We want a small underwater robot on a cable that schools can order from our catalogue for pool lessons. Pupils of about twelve should be able to drive it ahead and astern, turn it, and make it dive and rise. We expect to sell about 100 a year. School budgets are small, so it has to be cheap. It must plug into the poolside control box we already supply, which gives 12 V through one 1.25 A slow fuse, has three reversing outputs and takes an 8P8C network plug with one pair per output. The cable is 10 m long. If one motor jams, the others should keep running.

The pools are chlorinated fresh water, up to 30 °C and 2 m deep. It should reach the bottom in under half a minute, float back up by itself if the power goes, and sit within 5 degrees of level. Without the free cable, keep it within 400 x 550 x 300 mm and 2.5 kg so that it fits our storage crate and a pupil can lift it in. It will hit walls and get grabbed: allow for a 50 N knock on any thruster, and 100 N from a hand leaning on its structure or pulling at it. A teacher should be able to replace a dead motor with ordinary hand tools and what a classroom has.

We have a general workshop with saws, drills, a lathe, a mill and a router. Outside, we can call on the usual sheet-metal, machining, moulding, casting, printing and electronics suppliers, plus plumbing and hardware wholesalers.

---

**Floating without a sealed hull**

The robot has to come back up unpowered, yet a motor on a third of an amp must push it down. So the net lift must be small and must stay put. I aim for 0.2 N. That equals 20 mL of water, which decides the frame.

A sealed pipe frame would be the obvious float. With 4.2 m of 20 mm pipe it would hold about 0.57 litre of air, but it has 52 sockets, and a 20 mL leak in any of them would use up all the lift. I let the frame flood through 3 mm holes and get the lift from closed-cell foam.

The pipe is PP-R water pipe, 20 x 3.4, a polypropylene that is lighter than water. Thin PVC pipe, 20 x 1.5, is the alternative. Its 366 cm³ would sink by about 146 g, where the PP-R floats by about 75 g, so it would need another 0.22 litre of foam on top of the 0.43 litre I now have. PP-R also joins by socket fusion in stock fittings, which suits 100 a year: no tooling, only a saw, a drill and a heating jig.

The foam sits high: two slabs at each top corner and a sleeve on the left twin rail. Three stainless bars, 140 g together, go under the bottom ring, with the longest on the left to offset the sleeve. I estimate the centre of buoyancy at 20 mm above the centre of gravity. Bored 5.5 g brass weights in the mouths of the central tube set the final trim at the pool.

**Three thrusters on one fuse**

Three outputs suggest three fixed thrusters: two level ones, 242 mm apart, for travel and turning, and one vertical. Bilge-pump motors come sealed, but they draw a couple of amps each and the box allows 1.25 A for everything. I use 370-size brushed motors, rated at 6 mN m and 0.39 A, with direct drive.

The propeller has to suit that torque. At 42 mm diameter and 15 mm pitch I estimate a torque coefficient of 0.009. At 3,700 rpm (61.7 rev/s) it takes 0.009 x 1000 x 61.7² x 0.042⁵ = 4.5 mN m. Drag in the seal brings that to about 4.8 mN m and 0.33 A. Three motors draw 1.0 A. Thrust, with a coefficient of 0.09, is about 1.1 N, which the motor's own bushes carry. Stock boat propellers are too coarse, so these are printed in PA12.

Each motor is taped shut and potted in soft wax inside a stock 29 mm snap-cap vial. A lip seal would use some of the 1.5 mN m left over, and silicone would make the motor a throwaway. Wax hugs the shaft, and hot water melts it out for a repair. A brass shaft slides over the motor's 2 mm shaft and carries the propeller.

The cable is four-pair network cable, one pair per motor and one spare. Ten metres add 1.7 ohms a loop, or 0.56 V at 0.33 A. A resettable fuse in each pair is meant to deal with a jam: 12 / (10.9 + 1.7 + 0.75) = 0.9 A, against a trip rating of 0.8 A. The three fuses lie in a small printed box just before the plug, out of the water. The cable is wound round the near centre tees and tied, to keep a pull off the soldered splices.

**The tube in the middle, and the jet that must pass it**

A 75 mm PVC drain tube, 360 long, hangs under two rails on the centre line. It carries the vertical thruster, hides its wires and splices, and takes the trim weights. A 20 mm pipe would stand less in the way of the water, but its 13 mm bore leaves no room for fingers to place splices and weights.

The vertical thruster hangs under the tube with its propeller down, so the jet of a dive runs up into the tube. A bent bracket and pipe clamp would leave the tube's round belly square across it. I make the bracket a wedge whose flanks rise at 31 degrees from plumb and aim tangentially at the tube. It parts the jet and grips the vial inside, with screws and wires sunk in it. It is a shape for printing, in one build with the propellers.

This stack sets the frame's height. The shaft tip is about 30 mm off the floor. Thruster, tube, a 20 mm hanger and the rail then bring the top of the rails to 231 mm. The bottom ring is 36 mm wider than the top one, for a wider stance. The tees simply turn 5 degrees on their rails.

**Knocks**

A level thruster sits in a bought stainless pipe clamp on a 6 mm stud through the top rail, 47 mm from vial axis to rail axis and within the frame's outline. A 50 N sideways knock gives 50 x 37 = 1,850 N mm at the rail's lower face, or 87 MPa in the solid stud. At the cross hole I estimate 130 MPa, where 304 yields at about 205 MPa. The 4.7 mm groove under the stud's collar must still be worked out, as tightening with 3 N m alone gives it about 140 MPa. On the vial's nose, 27 mm ahead of the stud, the knock also twists the stud with 1.35 N m. A 2.5 mm pin through rail and stud takes that. It is 20 mm long, to fill both walls: 1,350 / 16.6 = 81 N, or 10 MPa in each. An 18 mm pin would enter the inboard wall by only 1.4 mm and press it with about 25 MPa. That is about the yield of PP-R, before the stud's press fit helps.

On the vertical thruster's nose, 131 mm below the crown of the tube, 50 N makes 6.6 N m. Each hanger has a bed 24 mm wide milled into it, so half the moment over 12 mm pulls its M4 screw with about 270 N, or 31 MPa. A printed saddle spreads that over the tube's wall. Without the bed, two crossed round pipes would touch at a point and the screw would bend.

For a hand on a top side rail I take 100 N at the middle of 326 mm with the ends free to turn. That gives about 20 MPa at the stud holes. A twin rail, 434 mm between centres, sees about 22 MPa. Fused ends lower both.

**Building and mending**

Each side rail gets its tees, stubs and elbows, and posts join top to bottom. The two side frames then close over the cross members, all along one direction, in a jig that keeps the frame square. Keel bars, centre float, hangers and tube follow, then thrusters, cable, corner floats and trim. A white 16 mm conduit is tied across the top near the cable end.

To change a motor, the teacher undoes two clamp or jaw screws and the propeller shaft's set screw, cuts two splices and melts the wax, then tapes, pots and solders in the new motor. The fused frame does not come apart, so a broken pipe means sawing and new fittings.

**Against the brief**

- Size: met, about 344 x 486 x 256 mm of the 400 x 550 x 300 allowed, with the heads of the conduit's ties highest. Hanger rods of 85 mm would stand 38 mm above the rails, with bare ends on which a pupil could be hurt. So they are 85 - 38 + 6 = 53 mm long, just past their nuts, and plastic caps are pushed over the upper nuts and ends. The lower ends lie close above the grey tube. Two of the five trim weights, one at each end of the tube, replace the 10 g that the shorter rods save, or the lift would be 0.09 N greater.
- Mass: met. I budget 1.75 kg, and a tally of the pieces comes nearer 2.0 kg, of 2.5 allowed.
- Ahead, astern, turn, dive, rise: met in layout. The level thrusters lose about half their thrust against their own vials and clamps.
- Bottom in half a minute: to be tested. I expect 0.65 N of thrust against 0.2 N of lift and about 10 cm/s, so 20 s for 2 m. About 45 mL of trapped air would stop the dive.
- Floats up unpowered: to be tested, with little in hand. Two metres of hanging cable weigh 0.18 N in water, which leaves 0.02 N. If it stays down, the cable needs floats, as it would in deeper pools.
- Level within 5 degrees: to be tested. I estimate 4 at most.
- Control box and 10 m cable: met by calculation for the box's own fuse, 1.0 A running of 1.25 A. Whether the resettable fuses hold isn't shown: each holds only 0.36 A at 30 °C against the motor's estimated 0.33 A, and less in the sun. That is to be tested, and the fuse box shaded if one trips.
- One motor jammed: to be tested, as 0.9 A is close to the 0.8 A trip, and until it trips the box's 1.25 A fuse carries about 1.6 A. If it doesn't trip, the fuse must be smaller and the propeller draw less.
- 50 N knock: missed at the bare propellers, where 50 x 37 = 1,850 N mm would bend the 2 mm motor shaft at about 2,400 MPa, so guards must take it. The rest is to be tested. The level thrusters' pins and the vertical thruster's hanger screws hold by calculation; its rivets, the grooves in the level thrusters' studs and all three vials are in doubt until their stresses are worked out. A propeller guard will reach about as far as the shaft's tip, 27 + 30 = 57 mm ahead of the stud. A knock there loads the pin with 50 x 57 / 16.6 = 172 N a wall, or 20 MPa, so the guards must be knocked too.
- 100 N hand: to be tested. The rails come to 22 MPa at most by calculation, close to PP-R's 25 MPa, which falls in 30 °C water. If they bend, the twin rails' middle flood holes must move toward the ends, and the side rails need a sleeve at the stud. The tied and taped pieces need a trial too.
- Motor change: to be tested with a teacher. It takes a soldering iron, hot glue, hot water, tape, wax and heat-shrink sleeve besides hand tools. Wax and sleeve are not classroom stock, nor are the petroleum jelly for the motor's bush and the threadlocker for the set screw, so each spare motor comes with all four and with that screw's 0.9 mm key.
- Chlorinated water at 30 °C: the life of the wax seal, at 2 m depth, and of the 304 steel is to be tested. Steel that pits must become 316.
- Price: not costed, so not shown to be cheap. Stock pipe, vials and fittings help, but parts must be quoted and the fusing timed.

The model has no propeller guards, so keeping pupils' fingers safe is missed. Stalled, a tip pushes with only 16 mN m / 21 mm = 0.8 N, but fingers must stay out while it is powered. Pupils will forget that, and a running tip moves at 8 m/s, so before release each propeller needs a fixed guard that a finger cannot pass and that unscrews for a motor change. It costs thrust, and there is little to give. To sink 2 m in 30 s the robot needs 6.7 cm/s, where drag takes 0.45 x 0.67² = 0.2 N. With 0.2 N of lift that makes 0.4 N, so of the 0.65 N the guard may take 0.25 N at most. Still to be worked out are gaps and bars that stop a finger and stand a 50 N knock within that loss, and a hold that does not squeeze the vial's nose, where the wax seals the shaft. The guard alters the lift too, so the robot must be trimmed and the dive timed with the guards on.

design.py (build123d, millimetres) builds the pieces and their assembly, and ends with product, the parts list, where each made piece names the folder of its shop programs. Its other words: bodies: what moves as one, the first standing still; joins: how the copies of a body hold; joints: a tree, each at 0 in the pose drawn; cables: drawn only; order: each copy with the way it comes from, and how far; show: about six seconds of the product at work; yearly: how many are made in a year; spec: the ratings, loads, sizes and flows of such a product; drives: what moves each axis; balances: it walks, flies, swims or balances. Part 1 of 3:

FILE: design.py
"""Tethered school underwater robot: a flooding pipe frame, three potted thrusters, five floats.

x runs across, y lengthwise from the tether (near, -y) to the propellers (far, +y), z up.
"""
import math

from build123d import *


# ---------------------------------------------------------------- pipe and fittings
PIPE_D, PIPE_WALL = 20, 3.4  # PP-R water pipe 20 x 3.4, EN ISO 15874: lighter than water, so small floats carry the vehicle
FIT_D, FIT_LEG = 27, 27  # outside of tees and elbows; from their centre to each mouth
# Socket-fusion fittings for 20 mm pipe, EN ISO 15874-3, drawn as fused: sold 19.2 to 19.5 wide, a socket melts to its pipe over the whole depth
SOCKET_DEPTH, LEAD_IN, MOUTH_EDGE = 16, 1, 0.5
WELD_R, WELD_OUT, WELD_RISE = 1.4, 0.4, 0.7  # the bead of melt at a mouth: its radius, and its middle from the mouth and from the pipe
FIT_BORE = 18  # behind the pipe stop
CROTCH_R = 0.5
MARK_W, MARK_H, MARK_SHORT = 1, 0.3, 5  # aligning ribs on a tee, which end short of the mouths
FLOOD_D = 3
ONE_WALL, BOTH_WALLS = 9, 24  # depths of cross holes in pipe
PIPE_R, FIT_R = PIPE_D / 2, FIT_D / 2
STOP = FIT_LEG - SOCKET_DEPTH

# ---------------------------------------------------------------- frame, on centre lines
LENGTH, TOP_WIDTH, BOTTOM_WIDTH, POST_SPAN = 434, 280, 316, 208
SPLAY = math.asin((BOTTOM_WIDTH - TOP_WIDTH) / 2 / POST_SPAN)
BOTTOM_Z = FIT_R + MARK_H
TOP_Z = BOTTOM_Z + POST_SPAN * math.cos(SPLAY)
END_Y, TOP_X, BOTTOM_X = LENGTH / 2, TOP_WIDTH / 2, BOTTOM_WIDTH / 2
POST_Y, TWIN_X = END_Y - 2 * FIT_LEG, FIT_LEG  # fittings butt against each other
HALF_X = (TOP_X + TWIN_X) / 2
MID_Y = 5  # station of the level thrusters and of the middle flood holes
RAIL_PITCH, END_PITCH, POST_PITCH = 80, 40, 110  # of the flood holes

SIDE_RAIL_L = 2 * (POST_Y - STOP)
TWIN_RAIL_L = LENGTH - 2 * STOP
END_MEMBER_L = BOTTOM_WIDTH - 2 * STOP
HALF_MEMBER_L = TOP_X - TWIN_X - 2 * STOP
POST_L = POST_SPAN - 2 * STOP
STUB_L = 2 * SOCKET_DEPTH  # dowels two butted fittings

# ---------------------------------------------------------------- grey tube and white pipe
TUBE_D, TUBE_WALL, TUBE_L = 75, 3, 360  # PVC drain pipe DN 75, EN 1329
HANGER_L, HANGER_Y = 70, 135
HANGER_Z = TOP_Z - PIPE_D
COPE = 2
SADDLE_W, SADDLE_L, SADDLE_T, SADDLE_CORNER = 25, 16, 4, 2
TUBE_R = TUBE_D / 2
TUBE_BORE_R = TUBE_R - TUBE_WALL
TUBE_Z = HANGER_Z - PIPE_R + COPE - TUBE_R
ACCESS_D = 10  # screwdriver holes under the hanger screws, which then take the ties of the trim weights
WAY_D, WAY_Y, LIE_ANGLE = 6, -21, 30  # hole in the belly for the vertical thruster's leads, which lie in the tube so far from straight down
WHITE_D, WHITE_WALL, WHITE_L, WHITE_Y = 16, 1.2, 310, -172.5  # PVC conduit 16, EN 61386
WHITE_Z = TOP_Z + FIT_R + MARK_H + WHITE_D / 2

# ---------------------------------------------------------------- fasteners
# Nuts on plastic pipe have a nylon insert and are only drawn snug; threads of metal in metal without one take threadlocker.
M3, M3_PITCH, M3_CLEAR, M3_AF, M3_NUT_H, M3_LOCK_H = 3, 0.5, 3.4, 5.5, 2.4, 4
M3_SUNK_HEAD, M3_COUNTERSINK, M3_KEY = 6.72, 6.8, 2  # ISO 10642
M4, M4_PITCH, M4_CLEAR, M4_AF, M4_NUT_H, M4_LOCK_H, M4_HEAD = 4, 0.7, 4.5, 7, 3.2, 5, (8, 3.1)
M6, M6_PITCH = 6, 1
JAW_SCREW_D, JAW_SCREW_L, JAW_PILOT, JAW_CLEAR, JAW_HEAD = 2.9, 13, 2.3, 3.4, (5.5, 2.4)  # these two form their threads in the nylon
BOX_SCREW_D, BOX_SCREW_L, BOX_PILOT, BOX_CLEAR, BOX_HEAD = 2.2, 6.5, 1.7, 2.6, (4.2, 1.8)
INSERT_D, INSERT_L = 4, 3  # M3 heat-set insert
WASHER_BORE, WASHER_D, WASHER_T = 4.3, 9, 0.8
ROD_L, ROD_BELOW, SHORT_SCREW_L, EAR_SCREW_L, KEEL_SCREW_L = 53, 6.5, 45, 16, 8  # the hanger rods end just past their nuts
ROD_CAP_D, ROD_CAP_FOOT, ROD_CAP_ROOM, ROD_CAP_H, ROD_CAP_EDGE = 10, 0.4, 6.7, 8, 1.5  # over the rods' upper nuts and ends; heights are from the nut's seat
# Load-spreading blind rivets for plastics are set from outside; their three legs fold flat on the tube's wall
RIVET_D, RIVET_BORE, RIVET_HOLE, RIVET_HEAD_D, RIVET_HEAD_H, RIVET_TAIL = 4, 2.2, 4.2, 8, 1.5, 4
LEG_REACH, LEG_W, LEG_T, LEGS = 6.5, 3.4, 1.6, 3

# ---------------------------------------------------------------- thruster: z along the shaft, 0 at the canister's nose
CAN_D, CAN_L, CAN_WALL, CAN_EDGE = 29, 53, 1.2, 1.5  # a stock snap-cap vial; its taper is left out
BEAD_H, BEAD_L = 0.4, 1.6  # snap bead round the mouth
SHAFT_HOLE_D = 2.4  # drilled before potting, and taped over for the first pour
WAX_L, GREASE_L = 7, 0.8  # soft wax in the nose hugs the shaft, and shuts the grease in against the motor's bush
LEAD_X, LEAD_Z = 1.5, -42.5  # each lead is drawn through a drilled hole of its own diameter, so the potting cannot run out
VENT_W, VENT_H = 3, 2  # notch in the rim: air and spare potting leave by it as the cap goes on, and it keys the rest
CAP_D, CAP_L, CAP_WALL, CAP_TAPER = 32, 10, 1.2, 0.1
# Three short barbs in the soft cap catch the bead; bead and barbs slope both ways, so that a thumb shuts and opens it
CAP_PLAY, CAP_END_PLAY, CATCH, BARB_ARC, BARB_LAND, BARB_LEAD, BACK_ANGLE = 0.1, 0.05, 0.3, 30, 0.5, 2, 35
CAP_DISH_D, CAP_DISH = 26, 0.3
LUG_W, LUG_H, LUG_FOOT, LUGS, LUG_ANGLE = 4, 0.8, 0.8, 3, 30
CAN_R = CAN_D / 2
CAN_BORE_R = CAN_R - CAN_WALL

# carbon-brush motor of the 370 size, with a long shaft
MOTOR_D, MOTOR_L, MOTOR_WALL, END_CAP_T = 24.4, 30.8, 0.8, 2
SHAFT_D, SHAFT_OUT, SHAFT_PLAY = 2, 15, 0.04
PILOT_D, PILOT_H, BUSH_D, BUSH_L = 6.4, 1.7, 4.6, 2
MAGNET_T, MAGNET_L, MAGNET_ARC = 2.6, 17, 120
STACK_D, STACK_L, STACK_Z, POLES = 16.8, 14, -12.5, 3
COMMUTATOR_D, COMMUTATOR_L, COMMUTATOR_Z, BRUSH = 3.6, 4, -25, 2
TERMINAL_X, TERMINAL_W, TERMINAL_T, TERMINAL_OUT = 8, 2, 0.4, 4.5
MOTOR_Z = -CAN_WALL - WAX_L
# The motor is taped shut all over before it is potted: side, rim seam and both ends. Only the front bush and the two tags come through.
TAPE_T = 0.6  # three layers, which centre the motor in the canister with 0.5 a side to spare
SEAL_D, SEAL_H = 5, 1.6  # hot glue shuts the tape round each tag
WAX_Z = MOTOR_Z + TAPE_T

SPINDLE_D, SPINDLE_BODY_L, SPINDLE_THREAD_L, SPINDLE_Z = 5, 15, 14.5, 1  # the brass propeller shaft
COLLAR_D, COLLAR_L = 8, 7  # gives the set screw its length of thread
SPINDLE_BORE, SPINDLE_BORE_L, SPINDLE_PILOT, SPINDLE_PILOT_L = 2.02, 6.5, 1.8, 7.5  # slides on the motor's shaft
M2, M2_PITCH, M2_CORE, GRUB_L, GRUB_Z, SHAFT_FLAT, SHAFT_FLAT_L = 2, 0.4, 1.6, 3, 3.5, 0.8, 4.5  # set screw on a flat
RELIEF_D, RELIEF_L, SPINDLE_CHAMFER, SPINDLE_MOUTH = 2.3, 1.1, 0.35, 0.3
PROP_D, BLADES = 42, 2
PROP_PITCH = 15  # fine, to suit the motor
HUB_D, HUB_L, HUB_BORE, HUB_POCKET_AF = 8.5, 9, 3.2, 5.7
# The blade's section is a lens, faired to both edges, so that it works alike ahead and astern. Rows: radius, half width seen along the shaft, thickness.
BLADE_ROWS = [(3, 2.5, 1.8), (5, 3.4, 1.8), (9, 6, 1.6), (13, 7.4, 1.3), (17, 7, 1.1), (19, 5.5, 1), (20.3, 3.4, 0.9), (PROP_D / 2, 1, 0.6)]
BLADE_EDGE_R = 0.15
BLADE_ROOT = 5.5  # inside this radius the blade twists no further
PROP_Z = SPINDLE_Z + SPINDLE_BODY_L
BLADE_ANGLES = (150, 30, 74)

# ---------------------------------------------------------------- stock two-screw pipe clamp, and its stud
CLAMP_Z = -27
CLAMP_W, CLAMP_T, CLAMP_SPAN, CLAMP_FILLET = 17, 1.2, 68, 2.5
CLAMP_BEAD_W, CLAMP_RAMP, CLAMP_BEAD_H = 9, 1.5, 1
EAR_X, EAR_GAP, EAR_END_R = 25, 4, 14
EAR_COLLAR_D, EAR_COLLAR_TOP_D, EAR_COLLAR_H = 7.5, 6, 1.8  # drawn collars carry the threads of the ear screws
BOSS_D, BOSS_TOP_D, BOSS_H = 9.5, 8.5, 6
CROWN = CAN_R + CLAMP_BEAD_H + CLAMP_T
EAR_FACE = EAR_GAP / 2 + CLAMP_T
HANG, HANG_ANGLE = 47, 24  # a level thruster's axis from its rail, and inboard of plumb
# The stud's collar is drawn onto the boss with 3 N m and threadlocker. Only then is it cross-drilled, square to the clamp, so that the pin
# through rail and stud sets and keeps the thruster's aim.
STUD_L, STUD_CHAMFER, STUD_HOLE = 41, 0.7, 5.9
STUD_COLLAR_D, STUD_COLLAR_L, STUD_CONE_L = 8, 1, 2
STUD_RELIEF_D, STUD_RELIEF_L = 4.7, 1.5
STUD_TIP_D, STUD_TIP_L, STUD_EDGE = 3, 4.2, 0.3
PIN_D, PIN_L, PIN_WALL = 2.5, 20, 0.5  # spring pin, driven in flush from outboard, so that it fills both walls of the rail
STUD_FOOT = HANG + PIPE_R - STUD_L
STUD_SEAT, STUD_PIN_Z = CROWN + BOSS_H - STUD_FOOT, HANG - STUD_FOOT

# ---------------------------------------------------------------- bracket of the vertical thruster, about the grey tube's axis
# The thruster hangs propeller down under the grey tube, so its diving jet has to get past the tube. The bracket is a cutwater: a wedge
# whose flanks run tangent into the tube. It parts the jet and leads it up both sides at 31 degrees. The canister is clamped inside it, and
# screws and leads are sunk in it, so that nothing stands across the jet
VERTICAL_NOSE_Z = 62
WEDGE_DROP, WEDGE_L, WEDGE_W, WEDGE_EDGE_R = 72, 64, 52, 2  # from the tube's axis to where the flanks would meet; length, width, leading edge
WEDGE_SLOPE = math.tan(math.asin(TUBE_R / WEDGE_DROP))
GRIP_FROM, GRIP_LIP, GRIP_FLARE = 26, 1.2, 12  # the cone round the canister: its lip from the nose, the lip's wall, degrees
JAW_L, JAW_GAP, JAW_PLAY = 56, 1, 0.4  # half of the wedge is a jaw, which two screws draw across the gap onto the canister
JAW_SCREW_Y, JAW_SCREW_UP, JAW_SEAT = 21.5, 37, 5  # the screws from the canister's axis and from its nose; their heads from the gap's middle
BRACKET_W, BRACKET_T, BRACKET_END, BRACKET_CORNER, RIVET_Y = 24, 4, 8, 4, 43  # a riveted foot at each end
BRACKET_NOSE_Z = VERTICAL_NOSE_Z - TUBE_Z

# ---------------------------------------------------------------- floats, tape, ties, trim
# With the frame flooded, 0.43 litre of foam leaves 0.2 N of lift in fresh water, which carries the 2 m of tether (0.09 N a metre) that can
# hang from the vehicle in a school pool. The centre of buoyancy lies 20 mm above the centre of gravity; with 1 m of tether hanging the
# vehicle floats level, and with none or 2 m within 4 degrees. Trim weights in the mouths of the grey tube set lift and pitch at the pool.
SLAB_T, SLAB_EDGE, SLAB_SINK = 20, 3, 3  # the foam is dented so far onto the elbow by hand, then taped
NEAR_SLAB, FAR_SLAB = (44, 51, 5), (35, 48, 8)  # width, length, corner radius
NEAR_LEFT_SHIFT = (-10, 10)  # from the frame's corner
NEAR_RIGHT_ALONG = -10  # across the corner's diagonal
# Clear tape covers each near pair of slabs in two crossing turns, over a first turn round the elbow. Both pass the slabs' middle and stick to
# the elbow's legs; the four upright corners stay open, so that no air is shut in. A 20 N knock on a slab's end pulls the tape with 0.5 N a mm.
FILM_T, CUFF_L, WIRE_SLIT = 0.2, 3, 5  # four layers; the first turn reaches so far past the slabs; slits where wires come through
FLOAT_W, FLOAT_L, FLOAT_R, FLOAT_BORE, FLOAT_SLIT = 40, 102, 3, 19, 5
FLOAT_Y, FLOAT_ROLL = 23, 10
BAND_W, BAND_T, TEE_BAND_W, BLACK_W, FILM_W = 18, 0.3, 13, 21, 40
CROTCH, MITRE = FIT_R * math.sqrt(2), (FIT_R + CROTCH_R) * (math.sqrt(2) - 1)  # an elbow's crotch and middle, in from the corner
NEAR_RIGHT_IN = CROTCH + BAND_W / 2 - NEAR_SLAB[0] / 2  # the tape's edges bear on both legs of the elbow
FAR_IN = CROTCH + BLACK_W / 2 - FAR_SLAB[0] / 2
LEFT_BANDS_Y, RIGHT_BAND_Y, TEE_BAND_Y, NEAR_BAND_X = (-54, -88, -123), -76, -143, 72
TIE_W, TIE_T, TIE_HEAD, TIE_HEAD_H, TIE_TAIL, TIE_X = 4, 1.2, 7, 5, 86, 8
WEIGHT_BORE, WEIGHT_EDGE = 3, 1.5  # bored fishing weights
# The ballast is three flat bars, screwed on under the bottom ring and 0.8 clear of the floor: a long one under the left rail, which offsets
# the centre float, and short ones under the right rail and the near end member. Holes in them leave the flood holes open
KEEL_W, KEEL_T, KEEL_CORNER, KEEL_END, KEEL_DRAIN_D, LONG_KEEL_L = 15, 3, 3, 7, 5, 226
RAIL_INSERTS, END_INSERTS = [MID_Y + k * RAIL_PITCH for k in (-0.5, 0.5, 1.5)], [k * END_PITCH for k in (0.5, 2.5)]  # midway between flood holes
SHORT_KEEL_L = RAIL_PITCH + 2 * KEEL_END
LONG_KEEL_Y = RAIL_INSERTS[-1] + KEEL_END - LONG_KEEL_L  # its near end
TRIM_D, TRIM_L, TRIM_Y = 11, 8, 147  # threaded on a tie in each mouth of the grey tube, four at most
TRIMS = [(-1, 0), (1, 0), (1, 1), (-1, 1), (1, 2)]  # end, and place in the row toward the mouth
TRIM_TIE_W, TRIM_TIE_T, TRIM_TIE_HEAD = 2.5, 1, 4.5
TRIM_DROP = TUBE_BORE_R - TRIM_D / 2

# ---------------------------------------------------------------- cables
TETHER_D, WIRE_D = 5.5, 1
SPLICE_D, SPLICE_L, SPLICE_Y, SOLDER_D, SOLDER_L = 2.6, 16, -160, 1.5, 8
BED_W, BED_L, BED_H = 9, 12, 2  # hot glue, in which the two splices in the grey tube lie
SPLICE_DROP = TUBE_BORE_R - BED_H
BREAKOUT_D, BREAKOUT_L, BREAKOUT_X = 7.5, 18, 77
TETHER_ANGLE = 20  # below level, on the near side of the cross member
PLUG_W, PLUG_H, PLUG_L, BOOT_L = 11.7, 8, 21, 20  # 8P8C plug, IEC 60603-7

# ---------------------------------------------------------------- fuse box at the tether's dry end: x toward the plug, z = 0 on the cable's axis
# Each motor has a resettable fuse of its own, in one wire of its pair. They lie apart, each in a vented pocket
PTC_D, PTC_T, PTC_LEG_D, PTC_LEG_PITCH, PTC_REACH = 7.4, 3.1, 0.5, 5.1, 6  # radial PTC; from its middle to the ends of its cropped legs
PTC_PITCH, PTC_Y, PTC_PLAY, PTC_VENT_D = 11, 10, 0.3, 5
BOX_L, BOX_W, BOX_Y, BOX_CORNER, BOX_H, LID_H, LID_SEAT = 54, 25, 3.5, 3, 5, 4, 2
ROOM_L, ROOM_W, ROOM_H, ROOM_Y = 38, 8, 5.6, 1  # for the bared pairs
BOX_SCREW_X, BOX_SCREW_Y = 23, 5.5
CORD_RIB_D, CORD_RIB_W, CORD_RIB_PITCH = 4.6, 1.2, 3.2  # cord grip at each end: two screws draw two ribs of box and lid into the jacket
BOX_AT, BOX_HEADING, TAIL_L = (139, -550), -70, 25

SIDES = ENDS = (-1, 1)
CORNERS = [(side, end) for side in SIDES for end in ENDS]
LOW = (Align.CENTER, Align.CENTER, Align.MIN)
HIGH = (Align.CENTER, Align.CENTER, Align.MAX)


def sin(degrees):
    return math.sin(math.radians(degrees))


def cos(degrees):
    return math.cos(math.radians(degrees))


BACK_SLOPE = sin(BACK_ANGLE) / cos(BACK_ANGLE)


def outline(points, plane=Plane.XZ):
    """A closed outline; on the XZ plane its points are (radius, z)."""
    with BuildSketch(plane) as sketch:
        with BuildLine():
            Polyline(*points, close=True)
        make_face()
    return sketch.sketch


# ================================================================ pipes
# Holes of a pipe that lies along x: (x, degrees from z about x, diameter, depth)
RAIL_HOLES = [(MID_Y + k * RAIL_PITCH, 0, FLOOD_D, BOTH_WALLS) for k in (-1, 0, 1)]
BOTTOM_HOLES = RAIL_HOLES + [(y, 180, INSERT_D, ONE_WALL) for y in RAIL_INSERTS]
TWIN_HOLES = RAIL_HOLES + [(end * HANGER_Y, 0, M4_CLEAR, BOTH_WALLS) for end in ENDS]
END_HOLES = [(k * END_PITCH, 0, FLOOD_D, BOTH_WALLS) for k in range(-2, 3)] + [(x, 180, INSERT_D, ONE_WALL) for x in END_INSERTS]
HALF_HOLES = [(0, 0, FLOOD_D, BOTH_WALLS)]
POST_HOLES = [(end * POST_PITCH / 2, 0, FLOOD_D, ONE_WALL) for end in ENDS]  # on the far side
HANGER_HOLES = [(k * TWIN_X, 0, M4_CLEAR, BOTH_WALLS) for k in (-1, 0, 1)]
TUBE_HOLES = [
    *[(end * HANGER_Y, 0, M4_CLEAR, ONE_WALL) for end in ENDS],
    *[(end * HANGER_Y, 180, ACCESS_D, ONE_WALL) for end in ENDS],
    *[(end * RIVET_Y, 180, RIVET_HOLE, ONE_WALL) for end in ENDS],
    (WAY_Y, 180, WAY_D, ONE_WALL),
]


def top_rail_holes(side):
    """Two flood holes, and between them the holes for the stud, for its tip and for its pin."""
    lean = side * HANG_ANGLE
    return [RAIL_HOLES[0], RAIL_HOLES[2], (MID_Y, lean + 180, STUD_HOLE, ONE_WALL), (MID_Y, lean, STUD_TIP_D, ONE_WALL), (MID_Y, lean + side * 90, PIN_D, PIN_L + 0.5)]


def pipe(length, holes=(), d=PIPE_D, wall=PIPE_WALL):
    with BuildPart() as part:
        with BuildSketch(Plane.YZ):
            Circle(d / 2)
            Circle(d / 2 - wall, mode=Mode.SUBTRACT)
        extrude(amount=length / 2, both=True)
        for x, angle, size, depth in holes:
            with Locations(Location((x, 0, 0), (angle, 0, 0)) * Pos(0, 0, d / 2 - depth)):
                Cylinder(size / 2, depth + 1, align=LOW, mode=Mode.SUBTRACT)
    return part.part


def make_left_top_rail():
    return pipe(SIDE_RAIL_L, top_rail_holes(-1))


def make_right_top_rail():
    return pipe(SIDE_RAIL_L, top_rail_holes(1))


def make_bottom_rail():
    return pipe(SIDE_RAIL_L, BOTTOM_HOLES)


def make_twin_rail():
    return pipe(TWIN_RAIL_L, TWIN_HOLES)


def make_end_member():
    return pipe(END_MEMBER_L, END_HOLES)


def make_half_member():
    return pipe(HALF_MEMBER_L, HALF_HOLES)


def make_post():
    return pipe(POST_L, POST_HOLES)


def make_stub():
    return pipe(STUB_L)


def make_hanger():
    with BuildPart() as part:
        add(pipe(HANGER_L, HANGER_HOLES))
        with Locations((0, 0, TUBE_Z - HANGER_Z)):
            Cylinder(TUBE_R, PIPE_D, rotation=(90, 0, 0), mode=Mode.SUBTRACT)
    return part.part


def make_saddle():
    """Curved washer inside the grey tube; z = 0 is the flat under the screw's head."""
    with BuildPart() as part:
        with BuildSketch():
            RectangleRounded(SADDLE_W, SADDLE_L, SADDLE_CORNER)
            Circle(M4_CLEAR / 2, mode=Mode.SUBTRACT)
        extrude(amount=SADDLE_T + 1)
        with Locations((0, 0, SADDLE_T - TUBE_BORE_R)):
            Cylinder(TUBE_BORE_R, 2 * SADDLE_L, rotation=(90, 0, 0), mode=Mode.INTERSECT)
    return part.part


def make_grey_tube():
    return pipe(TUBE_L, TUBE_HOLES, TUBE_D, TUBE_WALL)


def make_white_pipe():
    return pipe(WHITE_L, d=WHITE_D, wall=WHITE_WALL)


# ================================================================ ballast
# A bar's length, and from its first end the holes for its screws and those under flood holes
LONG_KEEL = (LONG_KEEL_L, [y - LONG_KEEL_Y for y in RAIL_INSERTS[::2]], [y - LONG_KEEL_Y for y, *_ in RAIL_HOLES])
SHORT_KEEL = (SHORT_KEEL_L, [KEEL_END, SHORT_KEEL_L - KEEL_END], [(SHORT_KEEL_L + k * END_PITCH) / 2 for k in (-1, 0, 1)])


def keel_weight(length, screws, drains):
    """Along x from its first end; z = 0 is the underside."""
    with BuildPart() as part:
        with BuildSketch():
            RectangleRounded(length, KEEL_W, KEEL_CORNER, align=(Align.MIN, Align.CENTER))
            with Locations([(x, 0) for x in drains]):
                Circle(KEEL_DRAIN_D / 2, mode=Mode.SUBTRACT)
        extrude(amount=KEEL_T)
        with Locations([Location((x, 0, 0), (180, 0, 0)) for x in screws]):
            CounterSinkHole(M3_CLEAR / 2, M3_COUNTERSINK / 2, counter_sink_angle=90)
    return part.part


def make_long_keel_weight():
    return keel_weight(*LONG_KEEL)


def make_keel_weight():
    return keel_weight(*SHORT_KEEL)


# ================================================================ fittings
def socket():
    """The hollow of one leg along x: pipe stop, socket, lead-in, and the broken edge of the mouth."""
    with BuildPart() as part:
        revolve(outline([(STOP, 0), (STOP, PIPE_R), (FIT_LEG - LEAD_IN, PIPE_R), (FIT_LEG, PIPE_R + LEAD_IN), (FIT_LEG, FIT_R - MOUTH_EDGE),
                         (FIT_LEG - 2 * MOUTH_EDGE, FIT_R + MOUTH_EDGE), (FIT_LEG + 1, FIT_R + MOUTH_EDGE), (FIT_LEG + 1, 0)], Plane.XY), Axis.X)
    return part.part


def weld_bead():
    """The melt that fusing squeezes out of a mouth that faces +x."""
    with BuildPart() as part:
        with Locations((FIT_LEG + WELD_OUT, 0, 0)):
            Torus(PIPE_R + WELD_RISE, WELD_R, rotation=(0, 90, 0))
            Cylinder(PIPE_R, 4 * WELD_R, rotation=(0, 90, 0), mode=Mode.SUBTRACT)
    return part.part


def tee():
    """Run along x, branch toward +y; the mouth at -x butts against the next fitting."""
    mark = FIT_LEG - MARK_SHORT
    with BuildPart() as part:
        Cylinder(FIT_R, 2 * FIT_LEG, rotation=(0, 90, 0))
        Cylinder(FIT_R, FIT_LEG, rotation=(-90, 0, 0), align=LOW)
        with BuildSketch():
            Rectangle(2 * mark, MARK_W)
            Rectangle(MARK_W, mark, align=(Align.CENTER, Align.MIN))
        extrude(amount=FIT_R + MARK_H, both=True)
        Box(2 * mark, FIT_R + MARK_H, MARK_W, align=(Align.CENTER, Align.MAX, Align.CENTER))
        Cylinder(FIT_BORE / 2, 2 * FIT_LEG, rotation=(0, 90, 0), mode=Mode.SUBTRACT)
        Cylinder(FIT_BORE / 2 - 0.5, FIT_LEG, rotation=(-90, 0, 0), align=LOW, mode=Mode.SUBTRACT)
        for angle in (0, 90, 180):
            add(socket().rotate(Axis.Z, angle), mode=Mode.SUBTRACT)
        for angle in (0, 90):
            add(weld_bead().rotate(Axis.Z, angle))
    return part.part


def make_post_tee():
    with BuildPart() as part:
        add(tee())
        Cylinder(FLOOD_D / 2, FIT_D, rotation=(90, 0, 0), align=LOW, mode=Mode.SUBTRACT)  # flood hole in the back, drilled before fusing
    return part.part


def make_centre_tee():
    with BuildPart() as part:
        add(tee())
        Cylinder(FLOOD_D / 2, 2 * FIT_D, mode=Mode.SUBTRACT)  # flood hole through both sides, drilled before fusing
    return part.part


def elbow_body(radius, bend=FIT_R + CROTCH_R):
    """Legs along +x and +y, and a quarter turn between them."""
    with BuildPart() as part:
        with BuildLine():
            FilletPolyline((FIT_LEG, 0), (0, 0), (0, FIT_LEG), radius=bend)
        with BuildSketch(Plane.YZ.offset(FIT_LEG)):
            Circle(radius)
        sweep()
    return part.part


def make_elbow():
    """The mouth at +y butts against a tee."""
    with BuildPart() as part:
        add(elbow_body(FIT_R))
        add(elbow_body(FIT_BORE / 2, STOP), mode=Mode.SUBTRACT)
        for angle in (0, 90):
            add(socket().rotate(Axis.Z, angle), mode=Mode.SUBTRACT)
        add(weld_bead())
    return part.part


# ================================================================ canister and what it holds
def make_canister():
    bead, back = CAN_R + BEAD_H, BEAD_L - CAN_L
    with BuildPart() as part:
        revolve(outline([(0, 0), (CAN_R, 0), (CAN_R, back + BEAD_H / BACK_SLOPE), (bead, back), (bead, 2 * BEAD_H - CAN_L), (CAN_R, -CAN_L),
                         (CAN_BORE_R, -CAN_L), (CAN_BORE_R, -CAN_WALL), (0, -CAN_WALL)]), Axis.Z)
        fillet(part.edges().sort_by(Axis.Z)[-1], CAN_EDGE)
        Cylinder(SHAFT_HOLE_D / 2, 4 * CAN_WALL, mode=Mode.SUBTRACT)
        with Locations([(pole * LEAD_X, 0, LEAD_Z) for pole in SIDES]):
            Cylinder(WIRE_D / 2, CAN_D, rotation=(-90, 0, 0), align=LOW, mode=Mode.SUBTRACT)
        with Locations((-CAN_R, 0, -CAN_L)):
            Box(4 * CAN_WALL, VENT_W, VENT_H, align=LOW, mode=Mode.SUBTRACT)
    return part.part


def make_cap():
    """z = 0 is the face that the canister's mouth bears on."""
    top, foot, bore = CAP_L - CAP_WALL, CAP_D / 2 - CAP_TAPER, CAN_R + BEAD_H + CAP_PLAY
    tip, root = CAN_R + BEAD_H - CATCH, BEAD_L + CAP_END_PLAY - CAP_PLAY / BACK_SLOPE
    crest = root + (bore - tip) / BACK_SLOPE
    with BuildPart() as part:
        revolve(outline([(0, -CAP_WALL + CAP_DISH), (CAP_DISH_D / 2 - CAP_DISH, -CAP_WALL + CAP_DISH), (CAP_DISH_D / 2, -CAP_WALL),
                         (foot - 0.5, -CAP_WALL), (foot, -CAP_WALL + 0.5), (CAP_D / 2, top), (bore + 0.3, top), (bore, top - 1), (bore, 0), (0, 0)]), Axis.Z)
        with BuildSketch(Plane.XY.offset(top)):
            with PolarLocations(CAP_D / 2, LUGS):
                Rectangle(2 * LUG_H, LUG_W)
        extrude(amount=-CAP_L - LUG_FOOT)
        for k in range(LUGS):
            revolve(outline([(bore + 0.1, root), (bore, root), (tip, crest), (tip, crest + BARB_LAND), (bore, crest + BARB_LAND + BARB_LEAD), (bore + 0.1, crest + BARB_LAND + BARB_LEAD)],
                            Plane.XZ.rotated((0, 0, 360 * k / LUGS - BARB_ARC / 2))), Axis.Z, BARB_ARC)
    return part.part


def make_motor_can():
    """z = 0 is the motor's front face."""
    r, back = MOTOR_D / 2, -MOTOR_L + END_CAP_T
    with BuildPart() as part:
        revolve(outline([(BUSH_D / 2, PILOT_H), (PILOT_D / 2 - 0.3, PILOT_H), (PILOT_D / 2, PILOT_H - 0.3), (PILOT_D / 2, 0), (r - 0.5, 0), (r, -0.5),
                         (r, back), (r - MOTOR_WALL, back), (r - MOTOR_WALL, -MOTOR_WALL), (BUSH_D / 2, -MOTOR_WALL)]), Axis.Z)
    return part.part


def make_motor_magnet():
    r = MOTOR_D / 2 - MOTOR_WALL
    with BuildPart() as part:
        revolve(outline([(r - MAGNET_T, -MAGNET_L / 2), (r, -MAGNET_L / 2), (r, MAGNET_L / 2), (r - MAGNET_T, MAGNET_L / 2)]), Axis.Z, MAGNET_ARC)
    return part.part


def make_motor_bush():
    with BuildPart() as part:
        Cylinder(BUSH_D / 2, BUSH_L, align=LOW)
        Hole((SHAFT_D + SHAFT_PLAY) / 2)
    return part.part


def make_motor_end_cap():
    """z = 0 is the motor's rear face."""
    r = MOTOR_D / 2
    with BuildPart() as part:
        revolve(outline([(0, -PILOT_H), (PILOT_D / 2, -PILOT_H), (PILOT_D / 2, 0), (r, 0), (r, END_CAP_T), (r - MOTOR_WALL, END_CAP_T),
                         (r - MOTOR_WALL, END_CAP_T + 1.5), (r - 2, END_CAP_T + 1.5), (r - 2, BUSH_L), (BUSH_D / 2, BUSH_L), (BUSH_D / 2, 0),
                         (SHAFT_D * 0.6, 0), (SHAFT_D * 0.6, -1), (0, -1)]), Axis.Z)
        with Locations((TERMINAL_X, 0), (-TERMINAL_X, 0)):
            Box(TERMINAL_W, TERMINAL_T, 4 * END_CAP_T, mode=Mode.SUBTRACT)
    return part.part


def make_motor_terminal():
    """Solder tag, leaf spring, and the carbon brush that lies on the commutator; z = 0 is the motor's rear face."""
    level, touch = MOTOR_L + COMMUTATOR_Z, COMMUTATOR_D / 2 + SHAFT_PLAY / 2
    leaf, half = touch + BRUSH, BRUSH / 2
    with BuildPart() as part:
        with Locations((TERMINAL_X, 0, -TERMINAL_OUT)):
            Box(TERMINAL_W, TERMINAL_T, TERMINAL_OUT + level + half, align=LOW)
        extrude(outline([(TERMINAL_X, 0), (TERMINAL_X, 0.2), (half, leaf + 0.2), (-half, leaf + 0.2), (-half, touch), (half, touch), (half, leaf)], Plane.XY.offset(level)),
                half, both=True)
    return part.part


def make_motor_armature():
    """Shaft, three wound poles, commutator and two thrust collars; z = 0 is the motor's front face."""
    with BuildPart() as part:
        with BuildSketch(Plane.XY.offset(STACK_Z)):
            Circle(STACK_D / 2)
            Circle(STACK_D / 2 - 1.2, mode=Mode.SUBTRACT)
            with PolarLocations(STACK_D / 2, POLES, 60):
                Rectangle(4, 2, mode=Mode.SUBTRACT)
            with PolarLocations(STACK_D / 4 - 0.3, POLES):
                Rectangle(STACK_D / 2 - 0.6, 2.2)
            Circle(2.5)
        extrude(amount=STACK_L / 2, both=True)
        for k in range(POLES):
            with BuildSketch(Plane.YZ.rotated((0, 0, 360 * k / POLES)).offset(2.2)):
                with Locations((0, STACK_Z)):
                    RectangleRounded(6, STACK_L + 4, 2)
            extrude(amount=3.6)
        with Locations((0, 0, SHAFT_OUT)):
            Cylinder(SHAFT_D / 2, SHAFT_OUT + MOTOR_L + 0.5, align=HIGH)
        with Locations((0, 0, COMMUTATOR_Z)):
            Cylinder(COMMUTATOR_D / 2, COMMUTATOR_L)
        with Locations((0, 0, PILOT_H - BUSH_L - 0.6), (0, 0, BUSH_L - MOTOR_L + 0.6)):
            Cylinder(COMMUTATOR_D / 2, 1)
        chamfer(part.edges().sort_by(Axis.Z)[-1], 0.3)
        with Locations((SHAFT_FLAT, 0, SHAFT_OUT)):
            Box(SHAFT_D, SHAFT_D, SHAFT_FLAT_L, align=(Align.MIN, Align.CENTER, Align.MAX), mode=Mode.SUBTRACT)
    return part.part


def taped_motor():
    """All that lies within the tape; z = 0 is the motor's front face."""
    with BuildPart() as part:
        with Locations((0, 0, TAPE_T)):
            Cylinder(MOTOR_D / 2 + TAPE_T, MOTOR_L + 2 * TAPE_T, align=HIGH)
            Cylinder(PILOT_D / 2 + TAPE_T, MOTOR_L + PILOT_H + 2 * TAPE_T, align=HIGH)
    return part.part


def make_motor_tape():
    with BuildPart() as part:
        add(taped_motor())
        Cylinder(MOTOR_D / 2, MOTOR_L, align=HIGH, mode=Mode.SUBTRACT)
        with Locations((0, 0, PILOT_H)):
            Cylinder(PILOT_D / 2, MOTOR_L + 2 * PILOT_H, align=HIGH, mode=Mode.SUBTRACT)
        with Locations([(pole * TERMINAL_X, 0, -MOTOR_L) for pole in SIDES]):
            Box(TERMINAL_W, TERMINAL_T, TERMINAL_OUT, align=HIGH, mode=Mode.SUBTRACT)
    return part.part


def make_tag_seal():
    """z = 0 lies on the tape."""
    with BuildPart() as part:
        Cylinder(SEAL_D / 2, SEAL_H, align=HIGH)
        Box(TERMINAL_W, TERMINAL_T, SEAL_H, align=HIGH, mode=Mode.SUBTRACT)
    return part.part


def make_grease():
    """On the front of the motor's bush."""
    with BuildPart() as part:
        Cylinder(PILOT_D / 2, GREASE_L, align=LOW)
        Hole(SHAFT_D / 2)
    return part.part


def make_wax():
    """The first pour. Once it has cooled, the greased motor is pressed into it, and its shaft pierces it."""
    pocket = MOTOR_Z + PILOT_H + GREASE_L
    with BuildPart() as part:
        revolve(outline([(SHAFT_D / 2, -CAN_WALL), (CAN_BORE_R, -CAN_WALL), (CAN_BORE_R, WAX_Z), (PILOT_D / 2, WAX_Z), (PILOT_D / 2, pocket), (SHAFT_D / 2, pocket)]), Axis.Z)
    return part.part


def lead_in_potting(pole):
    """A motor lead's way from its tag to its hole in the canister: (x, y) at LEAD_Z."""
    start, run = TERMINAL_T / 2, 11
    return [(pole * (LEAD_X + (TERMINAL_X - LEAD_X) * (1 + cos(180 * k / 6)) / 2), start + run * k / 6) for k in range(7)] + [(pole * LEAD_X, y) for y in (CAN_BORE_R, CAN_R + 1)]


def make_potting():
    """The second pour, of the same wax at 65 C, topped up as it shrinks. It sets in minutes and keys on the motor's tags; hot water melts it out for a repair."""
    rear = MOTOR_Z - MOTOR_L - TAPE_T
    with BuildPart() as part:
        with Locations((0, 0, WAX_Z)):
            Cylinder(CAN_BORE_R, CAN_L + WAX_Z, align=HIGH)
        with Locations((0, 0, MOTOR_Z)):
            add(taped_motor(), mode=Mode.SUBTRACT)
        with Locations((-CAN_BORE_R, 0, -CAN_L)):
            Box(2 * CAN_WALL, VENT_W, VENT_H, align=LOW)
        with Locations((TERMINAL_X, 0, rear), (-TERMINAL_X, 0, rear)):
            Cylinder(SEAL_D / 2, SEAL_H, align=HIGH, mode=Mode.SUBTRACT)
            Box(TERMINAL_W, TERMINAL_T, TERMINAL_OUT - TAPE_T, align=HIGH, mode=Mode.SUBTRACT)
        for pole in SIDES:  # the leads' S-bends lock them in it
            way = [(x, y, LEAD_Z) for x, y in lead_in_potting(pole)]
            with BuildLine():
                Spline(*way, tangents=((0, 1, 0), (0, 1, 0)))
            with BuildSketch(Plane(way[0], z_dir=(0, 1, 0))):
                Circle(WIRE_D / 2)
            sweep(mode=Mode.SUBTRACT)
    return part.part


# ================================================================ propeller and its shaft
def make_propeller_shaft():
    r, tip, c = SPINDLE_D / 2, SPINDLE_BODY_L + SPINDLE_THREAD_L, SPINDLE_CHAMFER
    collar, bore, pilot = COLLAR_D / 2, SPINDLE_BORE / 2, SPINDLE_PILOT / 2
    with BuildPart() as part:
        revolve(outline([(bore + SPINDLE_MOUTH, 0), (collar - c, 0), (collar, c), (collar, COLLAR_L), (r, COLLAR_L + collar - r),
                         (r, SPINDLE_BODY_L), (RELIEF_D / 2, SPINDLE_BODY_L), (RELIEF_D / 2, SPINDLE_BODY_L + RELIEF_L),
                         (M3 / 2, SPINDLE_BODY_L + RELIEF_L), (M3 / 2, tip - c), (M3 / 2 - c, tip), (0, tip), (0, SPINDLE_PILOT_L + 0.6 * pilot),
                         (pilot, SPINDLE_PILOT_L), (pilot, SPINDLE_BORE_L), (bore, SPINDLE_BORE_L), (bore, SPINDLE_MOUTH)]), Axis.Z)
        with Locations((0, 0, GRUB_Z)):
            Cylinder(M2 / 2, COLLAR_D, rotation=(0, 90, 0), align=LOW, mode=Mode.SUBTRACT)
    return part.part


def blade_section(radius, half_width, thickness):
    """Two arcs between two rounded edges, set at the pitch angle of that radius."""
    angle = math.degrees(math.atan(PROP_PITCH / (2 * math.pi * max(radius, BLADE_ROOT))))
    edge = BLADE_EDGE_R
    half = half_width / cos(angle) - edge
    with BuildSketch(Plane((radius, 0, HUB_L / 2), x_dir=(0, cos(angle), -sin(angle)), z_dir=(1, 0, 0))) as section:
        with BuildLine():
            for way in SIDES:
                ThreePointArc((-way * half, way * edge), (0, way * thickness / 2), (way * half, way * edge))
                ThreePointArc((way * half, way * edge), (way * (half + edge), 0), (way * half, -way * edge))
        make_face()
    return section.sketch


def blade():
    """One left-handed blade along +x."""
    sections = [blade_section(*row) for row in BLADE_ROWS]
    with BuildPart() as part:
        loft(sections)
    return part.part


def make_propeller():
    """The drive nut lies in a pocket and keys the hub; the lock nut jams it on the thread for both ways of turning."""
    one = blade()
    with BuildPart() as part:
        Cylinder(HUB_D / 2, HUB_L, align=LOW)
        for k in range(BLADES):
            add(one.rotate(Axis.Z, 360 * k / BLADES))
        Cylinder(HUB_BORE / 2, HUB_L, align=LOW, mode=Mode.SUBTRACT)
        with BuildSketch(Plane.XY.offset(HUB_L)):
            RegularPolygon(HUB_POCKET_AF / 2, 6, major_radius=False)
        extrude(amount=-M3_NUT_H, mode=Mode.SUBTRACT)
    return part.part


# ================================================================ clamp and bracket
def clamp_form(skin, margin):
    """All that lies under the clamp's inner face (skin 0) or outer face (skin CLAMP_T): a beaded arch between two dished ears."""
    flat, ramp = CLAMP_BEAD_W / 2, CLAMP_BEAD_W / 2 + CLAMP_RAMP
    half, fillet_r = CLAMP_SPAN / 2 + margin, CLAMP_FILLET + CLAMP_T - skin
    sections = []
    for y, bead in ((-CLAMP_W / 2 - margin, 0), (-ramp, 0), (-flat, 1), (flat, 1), (ramp, 0), (CLAMP_W / 2 + margin, 0)):
        r, ear = CAN_R + bead * CLAMP_BEAD_H + skin, EAR_GAP / 2 + (1 - bead) * CLAMP_BEAD_H + skin
        foot = math.sqrt((r + fillet_r) ** 2 - (ear + fillet_r) ** 2)
        x, z = foot * r / (r + fillet_r), (ear + fillet_r) * r / (r + fillet_r)
        with BuildSketch(Plane.XZ.offset(y)) as section:
            with BuildLine():
                Polyline((-foot, ear), (-half, ear), (-half, -margin), (half, -margin), (half, ear), (foot, ear))
                RadiusArc((foot, ear), (x, z), fillet_r)
                ThreePointArc((x, z), (0, r), (-x, z))
                RadiusArc((-x, z), (-foot, ear), fillet_r)
            make_face()
        sections.append(section.sketch)
    with BuildPart() as part:
        loft(sections, ruled=True)
    return part.part


def clamp_pressing():
    with BuildPart() as part:
        add(clamp_form(CLAMP_T, 2))
        add(clamp_form(0, 4), mode=Mode.SUBTRACT)
        with BuildSketch():
            SlotOverall(CLAMP_SPAN, 2 * EAR_END_R)
            Rectangle(2 * CLAMP_SPAN, CLAMP_W, mode=Mode.INTERSECT)
        extrude(amount=2 * CROWN, mode=Mode.INTERSECT)
    return part.part


def make_clamp_half():
    """The half with the boss and the tapped ears."""
    with BuildPart() as part:
        add(clamp_pressing())
        with Locations((0, 0, CROWN + BOSS_H)):
            Cone(BOSS_D / 2, BOSS_TOP_D / 2, BOSS_H + 1, align=HIGH)
            Hole(M6 / 2)
        with Locations([(side * EAR_X, 0, EAR_FACE) for side in SIDES]):
            Cone(EAR_COLLAR_D / 2, EAR_COLLAR_TOP_D / 2, EAR_COLLAR_H, align=LOW)
            Hole(M4 / 2)
    return part.part


def make_clamp_strap():
    """The plain half."""
    with BuildPart() as part:
        add(clamp_pressing())
        with Locations([(side * EAR_X, 0, EAR_FACE) for side in SIDES]):
            Hole(M4_CLEAR / 2)
    return part.part


def make_stud():
    """From its threaded foot at z = 0 to the tip that stands in the rail's upper wall."""
    r, tip, collar, relief = M6 / 2, STUD_TIP_D / 2, STUD_COLLAR_D / 2, STUD_RELIEF_D / 2
    run_out, cone, shoulder = STUD_SEAT - STUD_RELIEF_L, STUD_SEAT + STUD_COLLAR_L, STUD_L - STUD_TIP_L
    with BuildPart() as part:
        revolve(outline([(0, 0), (r - STUD_CHAMFER, 0), (r, STUD_CHAMFER), (r, run_out), (relief, run_out), (relief, STUD_SEAT), (collar, STUD_SEAT), (collar, cone),
                         (r, cone + STUD_CONE_L), (r, shoulder - STUD_CHAMFER), (r - STUD_CHAMFER, shoulder), (tip, shoulder),
                         (tip, STUD_L - STUD_EDGE), (tip - STUD_EDGE, STUD_L), (0, STUD_L)]), Axis.Z)
        with Locations((0, 0, STUD_PIN_Z)):
            Cylinder(PIN_D / 2, 2 * M6, rotation=(0, 90, 0), mode=Mode.SUBTRACT)
    return part.part


JAW_SCREWS = [(end * JAW_SCREW_Y, BRACKET_NOSE_Z + JAW_SCREW_UP) for end in ENDS]  # y, z


def cutwater():
    """Bracket and jaw as one: the wedge under the tube, with the cone and the room for canister, cap and leads."""
    half, lip = WEDGE_W / 2, BRACKET_NOSE_Z + GRIP_FROM
    shoulder = half / WEDGE_SLOPE - WEDGE_DROP
    flare = (shoulder - lip) * sin(GRIP_FLARE) / cos(GRIP_FLARE)
    with BuildPart() as part:
        with BuildSketch(Plane.XZ) as wedge:
            add(outline([(0, -WEDGE_DROP), (half, shoulder), (half, 0), (-half, 0), (-half, shoulder)], Plane.XY))
            fillet(wedge.vertices().sort_by(Axis.Y)[0], WEDGE_EDGE_R)
        extrude(amount=WEDGE_L / 2, both=True)
        with Locations((0, 0, lip)):
            Cone(CAN_R + GRIP_LIP, CAN_R + GRIP_LIP + flare, shoulder - lip, align=LOW)
        Cylinder(CAN_R, WEDGE_DROP, align=HIGH, mode=Mode.SUBTRACT)
        with Locations((0, 0, BRACKET_NOSE_Z + CAN_L + CAP_WALL - CAP_L - JAW_PLAY)):
            Cylinder(CAP_D / 2 + LUG_H + JAW_PLAY, TUBE_R, align=LOW, mode=Mode.SUBTRACT)
        with Locations((0, WAY_Y - WAY_D / 2, BRACKET_NOSE_Z - LEAD_Z - WIRE_D)):
            Box(WAY_D, -WAY_Y, TUBE_R, align=(Align.CENTER, Align.MIN, Align.MIN), mode=Mode.SUBTRACT)
    return part.part

def make_bracket():
    """The +x half of the wedge and both of its ends, two feet, and pilot holes for the jaw's screws."""
    with BuildPart() as part:
        with BuildSketch(Plane.XY.offset(-TUBE_R - BRACKET_T)):
            RectangleRounded(BRACKET_W, 2 * (RIVET_Y + BRACKET_END), BRACKET_CORNER)
            Rectangle(BRACKET_W, WEDGE_L - BRACKET_T, mode=Mode.SUBTRACT)
            with Locations([(0, end * RIVET_Y) for end in ENDS]):
                Circle(RIVET_HOLE / 2, mode=Mode.SUBTRACT)
        extrude(amount=2 * BRACKET_T)
        add(cutwater())
        Cylinder(TUBE_R, TUBE_L, rotation=(90, 0, 0), mode=Mode.SUBTRACT)
        with Locations((JAW_GAP / 2, 0, 0)):
            Box(WEDGE_W, JAW_L + 2 * JAW_PLAY, WEDGE_DROP, align=(Align.MAX, Align.CENTER, Align.MAX), mode=Mode.SUBTRACT)
        with Locations([Location((0, y, z), (0, -90, 0)) for y, z in JAW_SCREWS]):
            Hole(JAW_PILOT / 2)
    return part.part


def make_bracket_jaw():
    """The -x half of the wedge between the bracket's ends, counterbored for the screws."""
    with BuildPart() as part:
        add(cutwater())
        Cylinder(TUBE_R + JAW_PLAY, TUBE_L, rotation=(90, 0, 0), mode=Mode.SUBTRACT)
        with Locations((-JAW_GAP / 2, 0, 0)):
            Box(WEDGE_W, JAW_L, WEDGE_DROP, align=(Align.MAX, Align.CENTER, Align.MAX), mode=Mode.INTERSECT)
        with Locations([Location((-WEDGE_W / 2, y, z), (0, -90, 0)) for y, z in JAW_SCREWS]):
            CounterBoreHole(JAW_CLEAR / 2, JAW_HEAD[0] / 2 + JAW_PLAY, WEDGE_W / 2 - JAW_SEAT)
    return part.part


# ================================================================ fuse box
PTC_PLACES = [((k - 1) * PTC_PITCH, PTC_Y) for k in range(3)]
BOX_SCREWS = [(end * BOX_SCREW_X, side * BOX_SCREW_Y) for side, end in CORNERS]


def cord_way():
    """The tether's way through the box, along x, narrowed by the ribs of the cord grips."""
    with BuildPart() as part:
        Cylinder(TETHER_D / 2, BOX_L, rotation=(0, 90, 0))
        with Locations([(end * BOX_SCREW_X + side * CORD_RIB_PITCH / 2, 0, 0) for side, end in CORNERS]):
            Box(CORD_RIB_W, 2 * TETHER_D, 2 * TETHER_D, mode=Mode.SUBTRACT)
        Cylinder(CORD_RIB_D / 2, BOX_L, rotation=(0, 90, 0))
    return part.part


def box_half(height):
    """Box (a height below 0) or lid, with its half of the cord grips, of the room for the wires and of the fuses' pockets."""
    with BuildPart() as part:
        with BuildSketch():
            with Locations((0, BOX_Y)):
                RectangleRounded(BOX_L, BOX_W, BOX_CORNER)
            with Locations(PTC_PLACES):
                Circle(PTC_VENT_D / 2, mode=Mode.SUBTRACT)
        extrude(amount=height)
        add(cord_way(), mode=Mode.SUBTRACT)
        with Locations((0, ROOM_Y)):
            Box(ROOM_L, ROOM_W, ROOM_H, mode=Mode.SUBTRACT)
        with BuildSketch():
            with Locations(PTC_PLACES):
                Circle(PTC_D / 2 + PTC_PLAY)
                Rectangle(PTC_LEG_PITCH + PTC_LEG_D + 2 * PTC_PLAY, PTC_REACH, align=(Align.CENTER, Align.MAX))
        extrude(amount=PTC_T / 2 + PTC_PLAY / 2, both=True, mode=Mode.SUBTRACT)
    return part.part


def make_fuse_box():
    with BuildPart() as part:
        add(box_half(-BOX_H))
        with Locations(BOX_SCREWS):
            Hole(BOX_PILOT / 2)
    return part.part


def make_fuse_box_lid():
    with BuildPart() as part:
        add(box_half(LID_H))
        with Locations([(x, y, LID_H) for x, y in BOX_SCREWS]):
            CounterBoreHole(BOX_CLEAR / 2, BOX_HEAD[0] / 2 + PTC_PLAY, LID_H - LID_SEAT)
    return part.part


def make_resettable_fuse():
    """A coated disc, with its legs toward -y."""
    with BuildPart() as part:
        Cylinder(PTC_D / 2, PTC_T)
        fillet(part.edges().filter_by(GeomType.CIRCLE), PTC_T / 4)
        with Locations([(pole * PTC_LEG_PITCH / 2, 0) for pole in SIDES]):
            Cylinder(PTC_LEG_D / 2, PTC_REACH, rotation=(90, 0, 0), align=LOW)
    return part.part


# ================================================================ floats
def slab(width, length, corner):
    with BuildPart() as part:
        with BuildSketch():
            RectangleRounded(width, length, corner)
        extrude(amount=SLAB_T)
        fillet(part.edges().group_by(Axis.Z)[-1], SLAB_EDGE)
    return part.part


def make_near_float():
    return slab(*NEAR_SLAB)


def make_far_float():
    return slab(*FAR_SLAB)


def make_centre_float():
    """Square sleeve along z, slit toward -x so that it goes on over the rail."""
    with BuildPart() as part:
        with BuildSketch():
            RectangleRounded(FLOAT_W, FLOAT_W, FLOAT_R)
            Circle(FLOAT_BORE / 2, mode=Mode.SUBTRACT)
            Rectangle(FLOAT_W, FLOAT_SLIT, align=(Align.MAX, Align.CENTER), mode=Mode.SUBTRACT)
        extrude(amount=FLOAT_L / 2, both=True)
    return part.part


# ================================================================ tape and ties, as they lie when fitted
def belt(rounds, grow):
    """The outline of a strap drawn tight round circles (x, y, r) that are listed anticlockwise."""
    leave = [math.degrees(math.atan2(y1 - y0, x1 - x0) - math.acos((r0 - r1) / math.hypot(x1 - x0, y1 - y0)))
             for (x0, y0, r0), (x1, y1, r1) in zip(rounds, rounds[1:] + rounds[:1])]

    def on(k, angle):
        x, y, r = rounds[k % len(rounds)]
        return x + (r + grow) * cos(angle), y + (r + grow) * sin(angle)

    with BuildSketch() as sketch:
        with BuildLine():
            for k, angle in enumerate(leave):
                arrive = leave[k - 1]
                ThreePointArc(on(k, arrive), on(k, arrive + (angle - arrive) % 360 / 2), on(k, angle))
                Line(on(k, angle), on(k + 1, angle))
        make_face()
    return sketch.sketch


def band(rounds, width=BAND_W, thickness=BAND_T):
    with BuildPart() as part:
        extrude(belt(rounds, thickness), width / 2, both=True)
        extrude(belt(rounds, 0), width / 2, both=True, mode=Mode.SUBTRACT)
    return part.part


def pair_on(radius, d):
    """Two round things side by side on the +x side of a pipe: (x, y, r)."""
    return [(math.sqrt((radius + d / 2) ** 2 - (d / 2) ** 2), side * d / 2, d / 2) for side in SIDES]


WIRE_ROOM = WIRE_D + 0.4


def make_wire_band():
    return band([(0, 0, PIPE_R), *pair_on(PIPE_R, WIRE_ROOM)])


def make_splice_band():
    return band([(0, 0, PIPE_R), *pair_on(PIPE_R, SPLICE_D)])


def make_tee_band():
    return band([(0, 0, FIT_R + MARK_H), *pair_on(FIT_R + MARK_H, WIRE_ROOM)], TEE_BAND_W)


def make_breakout_band():
    return band([(0, 0, PIPE_R), (PIPE_R + BREAKOUT_D / 2, 0, BREAKOUT_D / 2)])


def slab_edges(width, middle=0, under=0):
    """The four rounded edges of two slabs with an elbow between them, from the lower outer one round; under is the tape already on their faces."""
    x, y = width / 2 - SLAB_EDGE, FIT_R - SLAB_SINK + SLAB_T - SLAB_EDGE + under
    return [(middle + a * x, b * y, SLAB_EDGE) for a, b in ((1, -1), (1, 1), (-1, 1), (-1, -1))]


def make_black_tape():
    """The first turn is stretched round the elbow's bend, the others go round both slabs."""
    edges, facing = slab_edges(FAR_SLAB[0], -FAR_IN, FILM_T), Rot(90, 0, 0) * Rot(0, 0, 135)
    with BuildPart() as part:
        add(facing * elbow_body(FIT_R + BAND_T))
        Box(2 * FIT_D, 2 * FIT_D, BLACK_W - 2, mode=Mode.INTERSECT)
        add(band([edges[0], (BAND_T / 2 - MITRE, 0, FIT_R), *edges[1:]], BLACK_W))
        add(facing * elbow_body(FIT_R), mode=Mode.SUBTRACT)
    return part.part


def top_corner(grow):
    """A top elbow with the cross member (+x) and the tee (+y) that it joins, as tape lies over them."""
    bead, far = FIT_LEG + WELD_OUT + WELD_R, 2 * FIT_LEG
    with BuildPart() as part:
        add(elbow_body(FIT_R + grow))
        revolve(outline([(FIT_LEG, 0), (FIT_LEG, FIT_R + grow), (bead + grow, FIT_R + grow), (bead + 2 * WELD_R + grow, PIPE_R + grow), (far, PIPE_R + grow), (far, 0)],
                        Plane.XY), Axis.X)
        with Locations((0, FIT_LEG - grow, 0)):
            Cylinder(FIT_R + MARK_H + grow, FIT_LEG, rotation=(-90, 0, 0), align=LOW)
    return part.part


def film(slabs, size, both_ways=True, wires=False):
    """Clear tape round a top elbow, and in crossing turns round the two slabs that lie at the place slabs on it."""
    width, length, corner = size
    with BuildPart() as part:
        add(top_corner(FILM_T))
        with Locations(slabs):
            Box(width + 2 * CUFF_L, length + 2 * CUFF_L, 2 * FIT_D, mode=Mode.INTERSECT)
            if not both_ways:  # black tape takes the place of the turn across
                Box(2 * width, BLACK_W + 2 * CUFF_L, 2 * FIT_D, mode=Mode.SUBTRACT)
        turns = [Rot(90, 0, 0) * band(slab_edges(width), length - 2 * corner, FILM_T)] if both_ways else []
        turns += [Rot(0, 0, 90) * Rot(90, 0, 0) * band(slab_edges(length, under=FILM_T * both_ways), width - 2 * corner, FILM_T)]
        add([slabs * turn for turn in turns])
        add(top_corner(0), mode=Mode.SUBTRACT)
        if wires:
            off = FIT_R + MARK_H + BAND_T + WIRE_SLIT / 2
            with BuildLine():
                FilletPolyline((2 * FIT_LEG, -off), (-off, -off), (-off, 2 * FIT_LEG), radius=FIT_R + CROTCH_R + off)
            with BuildSketch(Plane((2 * FIT_LEG, -off, 0), z_dir=(1, 0, 0))):
                Rectangle(WIRE_SLIT, WIRE_SLIT)
            sweep(mode=Mode.SUBTRACT)
    return part.part


def make_left_film():
    return film(Pos(*NEAR_LEFT_SHIFT), NEAR_SLAB)


def make_right_film():
    return film(Rot(0, 0, 45) * Pos(NEAR_RIGHT_IN, NEAR_RIGHT_ALONG), NEAR_SLAB, wires=True)


def make_far_film():
    return film(Rot(0, 0, 45) * Pos(FAR_IN, 0), FAR_SLAB, both_ways=False)


def make_centre_film():
    c = FLOAT_W / 2 - FLOAT_R
    return band([(c, -c, FLOAT_R), (c, c, FLOAT_R), (-c, c, FLOAT_R), (-c, -c, FLOAT_R)], FILM_W)


def make_pipe_tie():
    """Goes aslant round a twin rail and the white pipe that crosses above it."""
    rise, white = WHITE_Z - TOP_Z, WHITE_D / 2
    low, high = [r * (math.sqrt(2) - 1) + TIE_W / 2 for r in (PIPE_R, white)]
    with BuildPart() as part:
        add(band([(low, 0, PIPE_R), (high, rise, white), (-high, rise, white), (-low, 0, PIPE_R)], TIE_W, TIE_T))
        with Locations((0, rise + white + TIE_T / 2, 0)):
            Box(TIE_HEAD, TIE_HEAD_H, TIE_HEAD, align=(Align.CENTER, Align.MIN, Align.CENTER))
        with Locations((0, rise + white + TIE_HEAD_H + TIE_T / 2, 0)):
            Box(TIE_W - 1, 2, TIE_W, mode=Mode.SUBTRACT)
    return part.part


TETHER_OFF = FIT_R + MARK_H + TETHER_D / 2 + 0.2
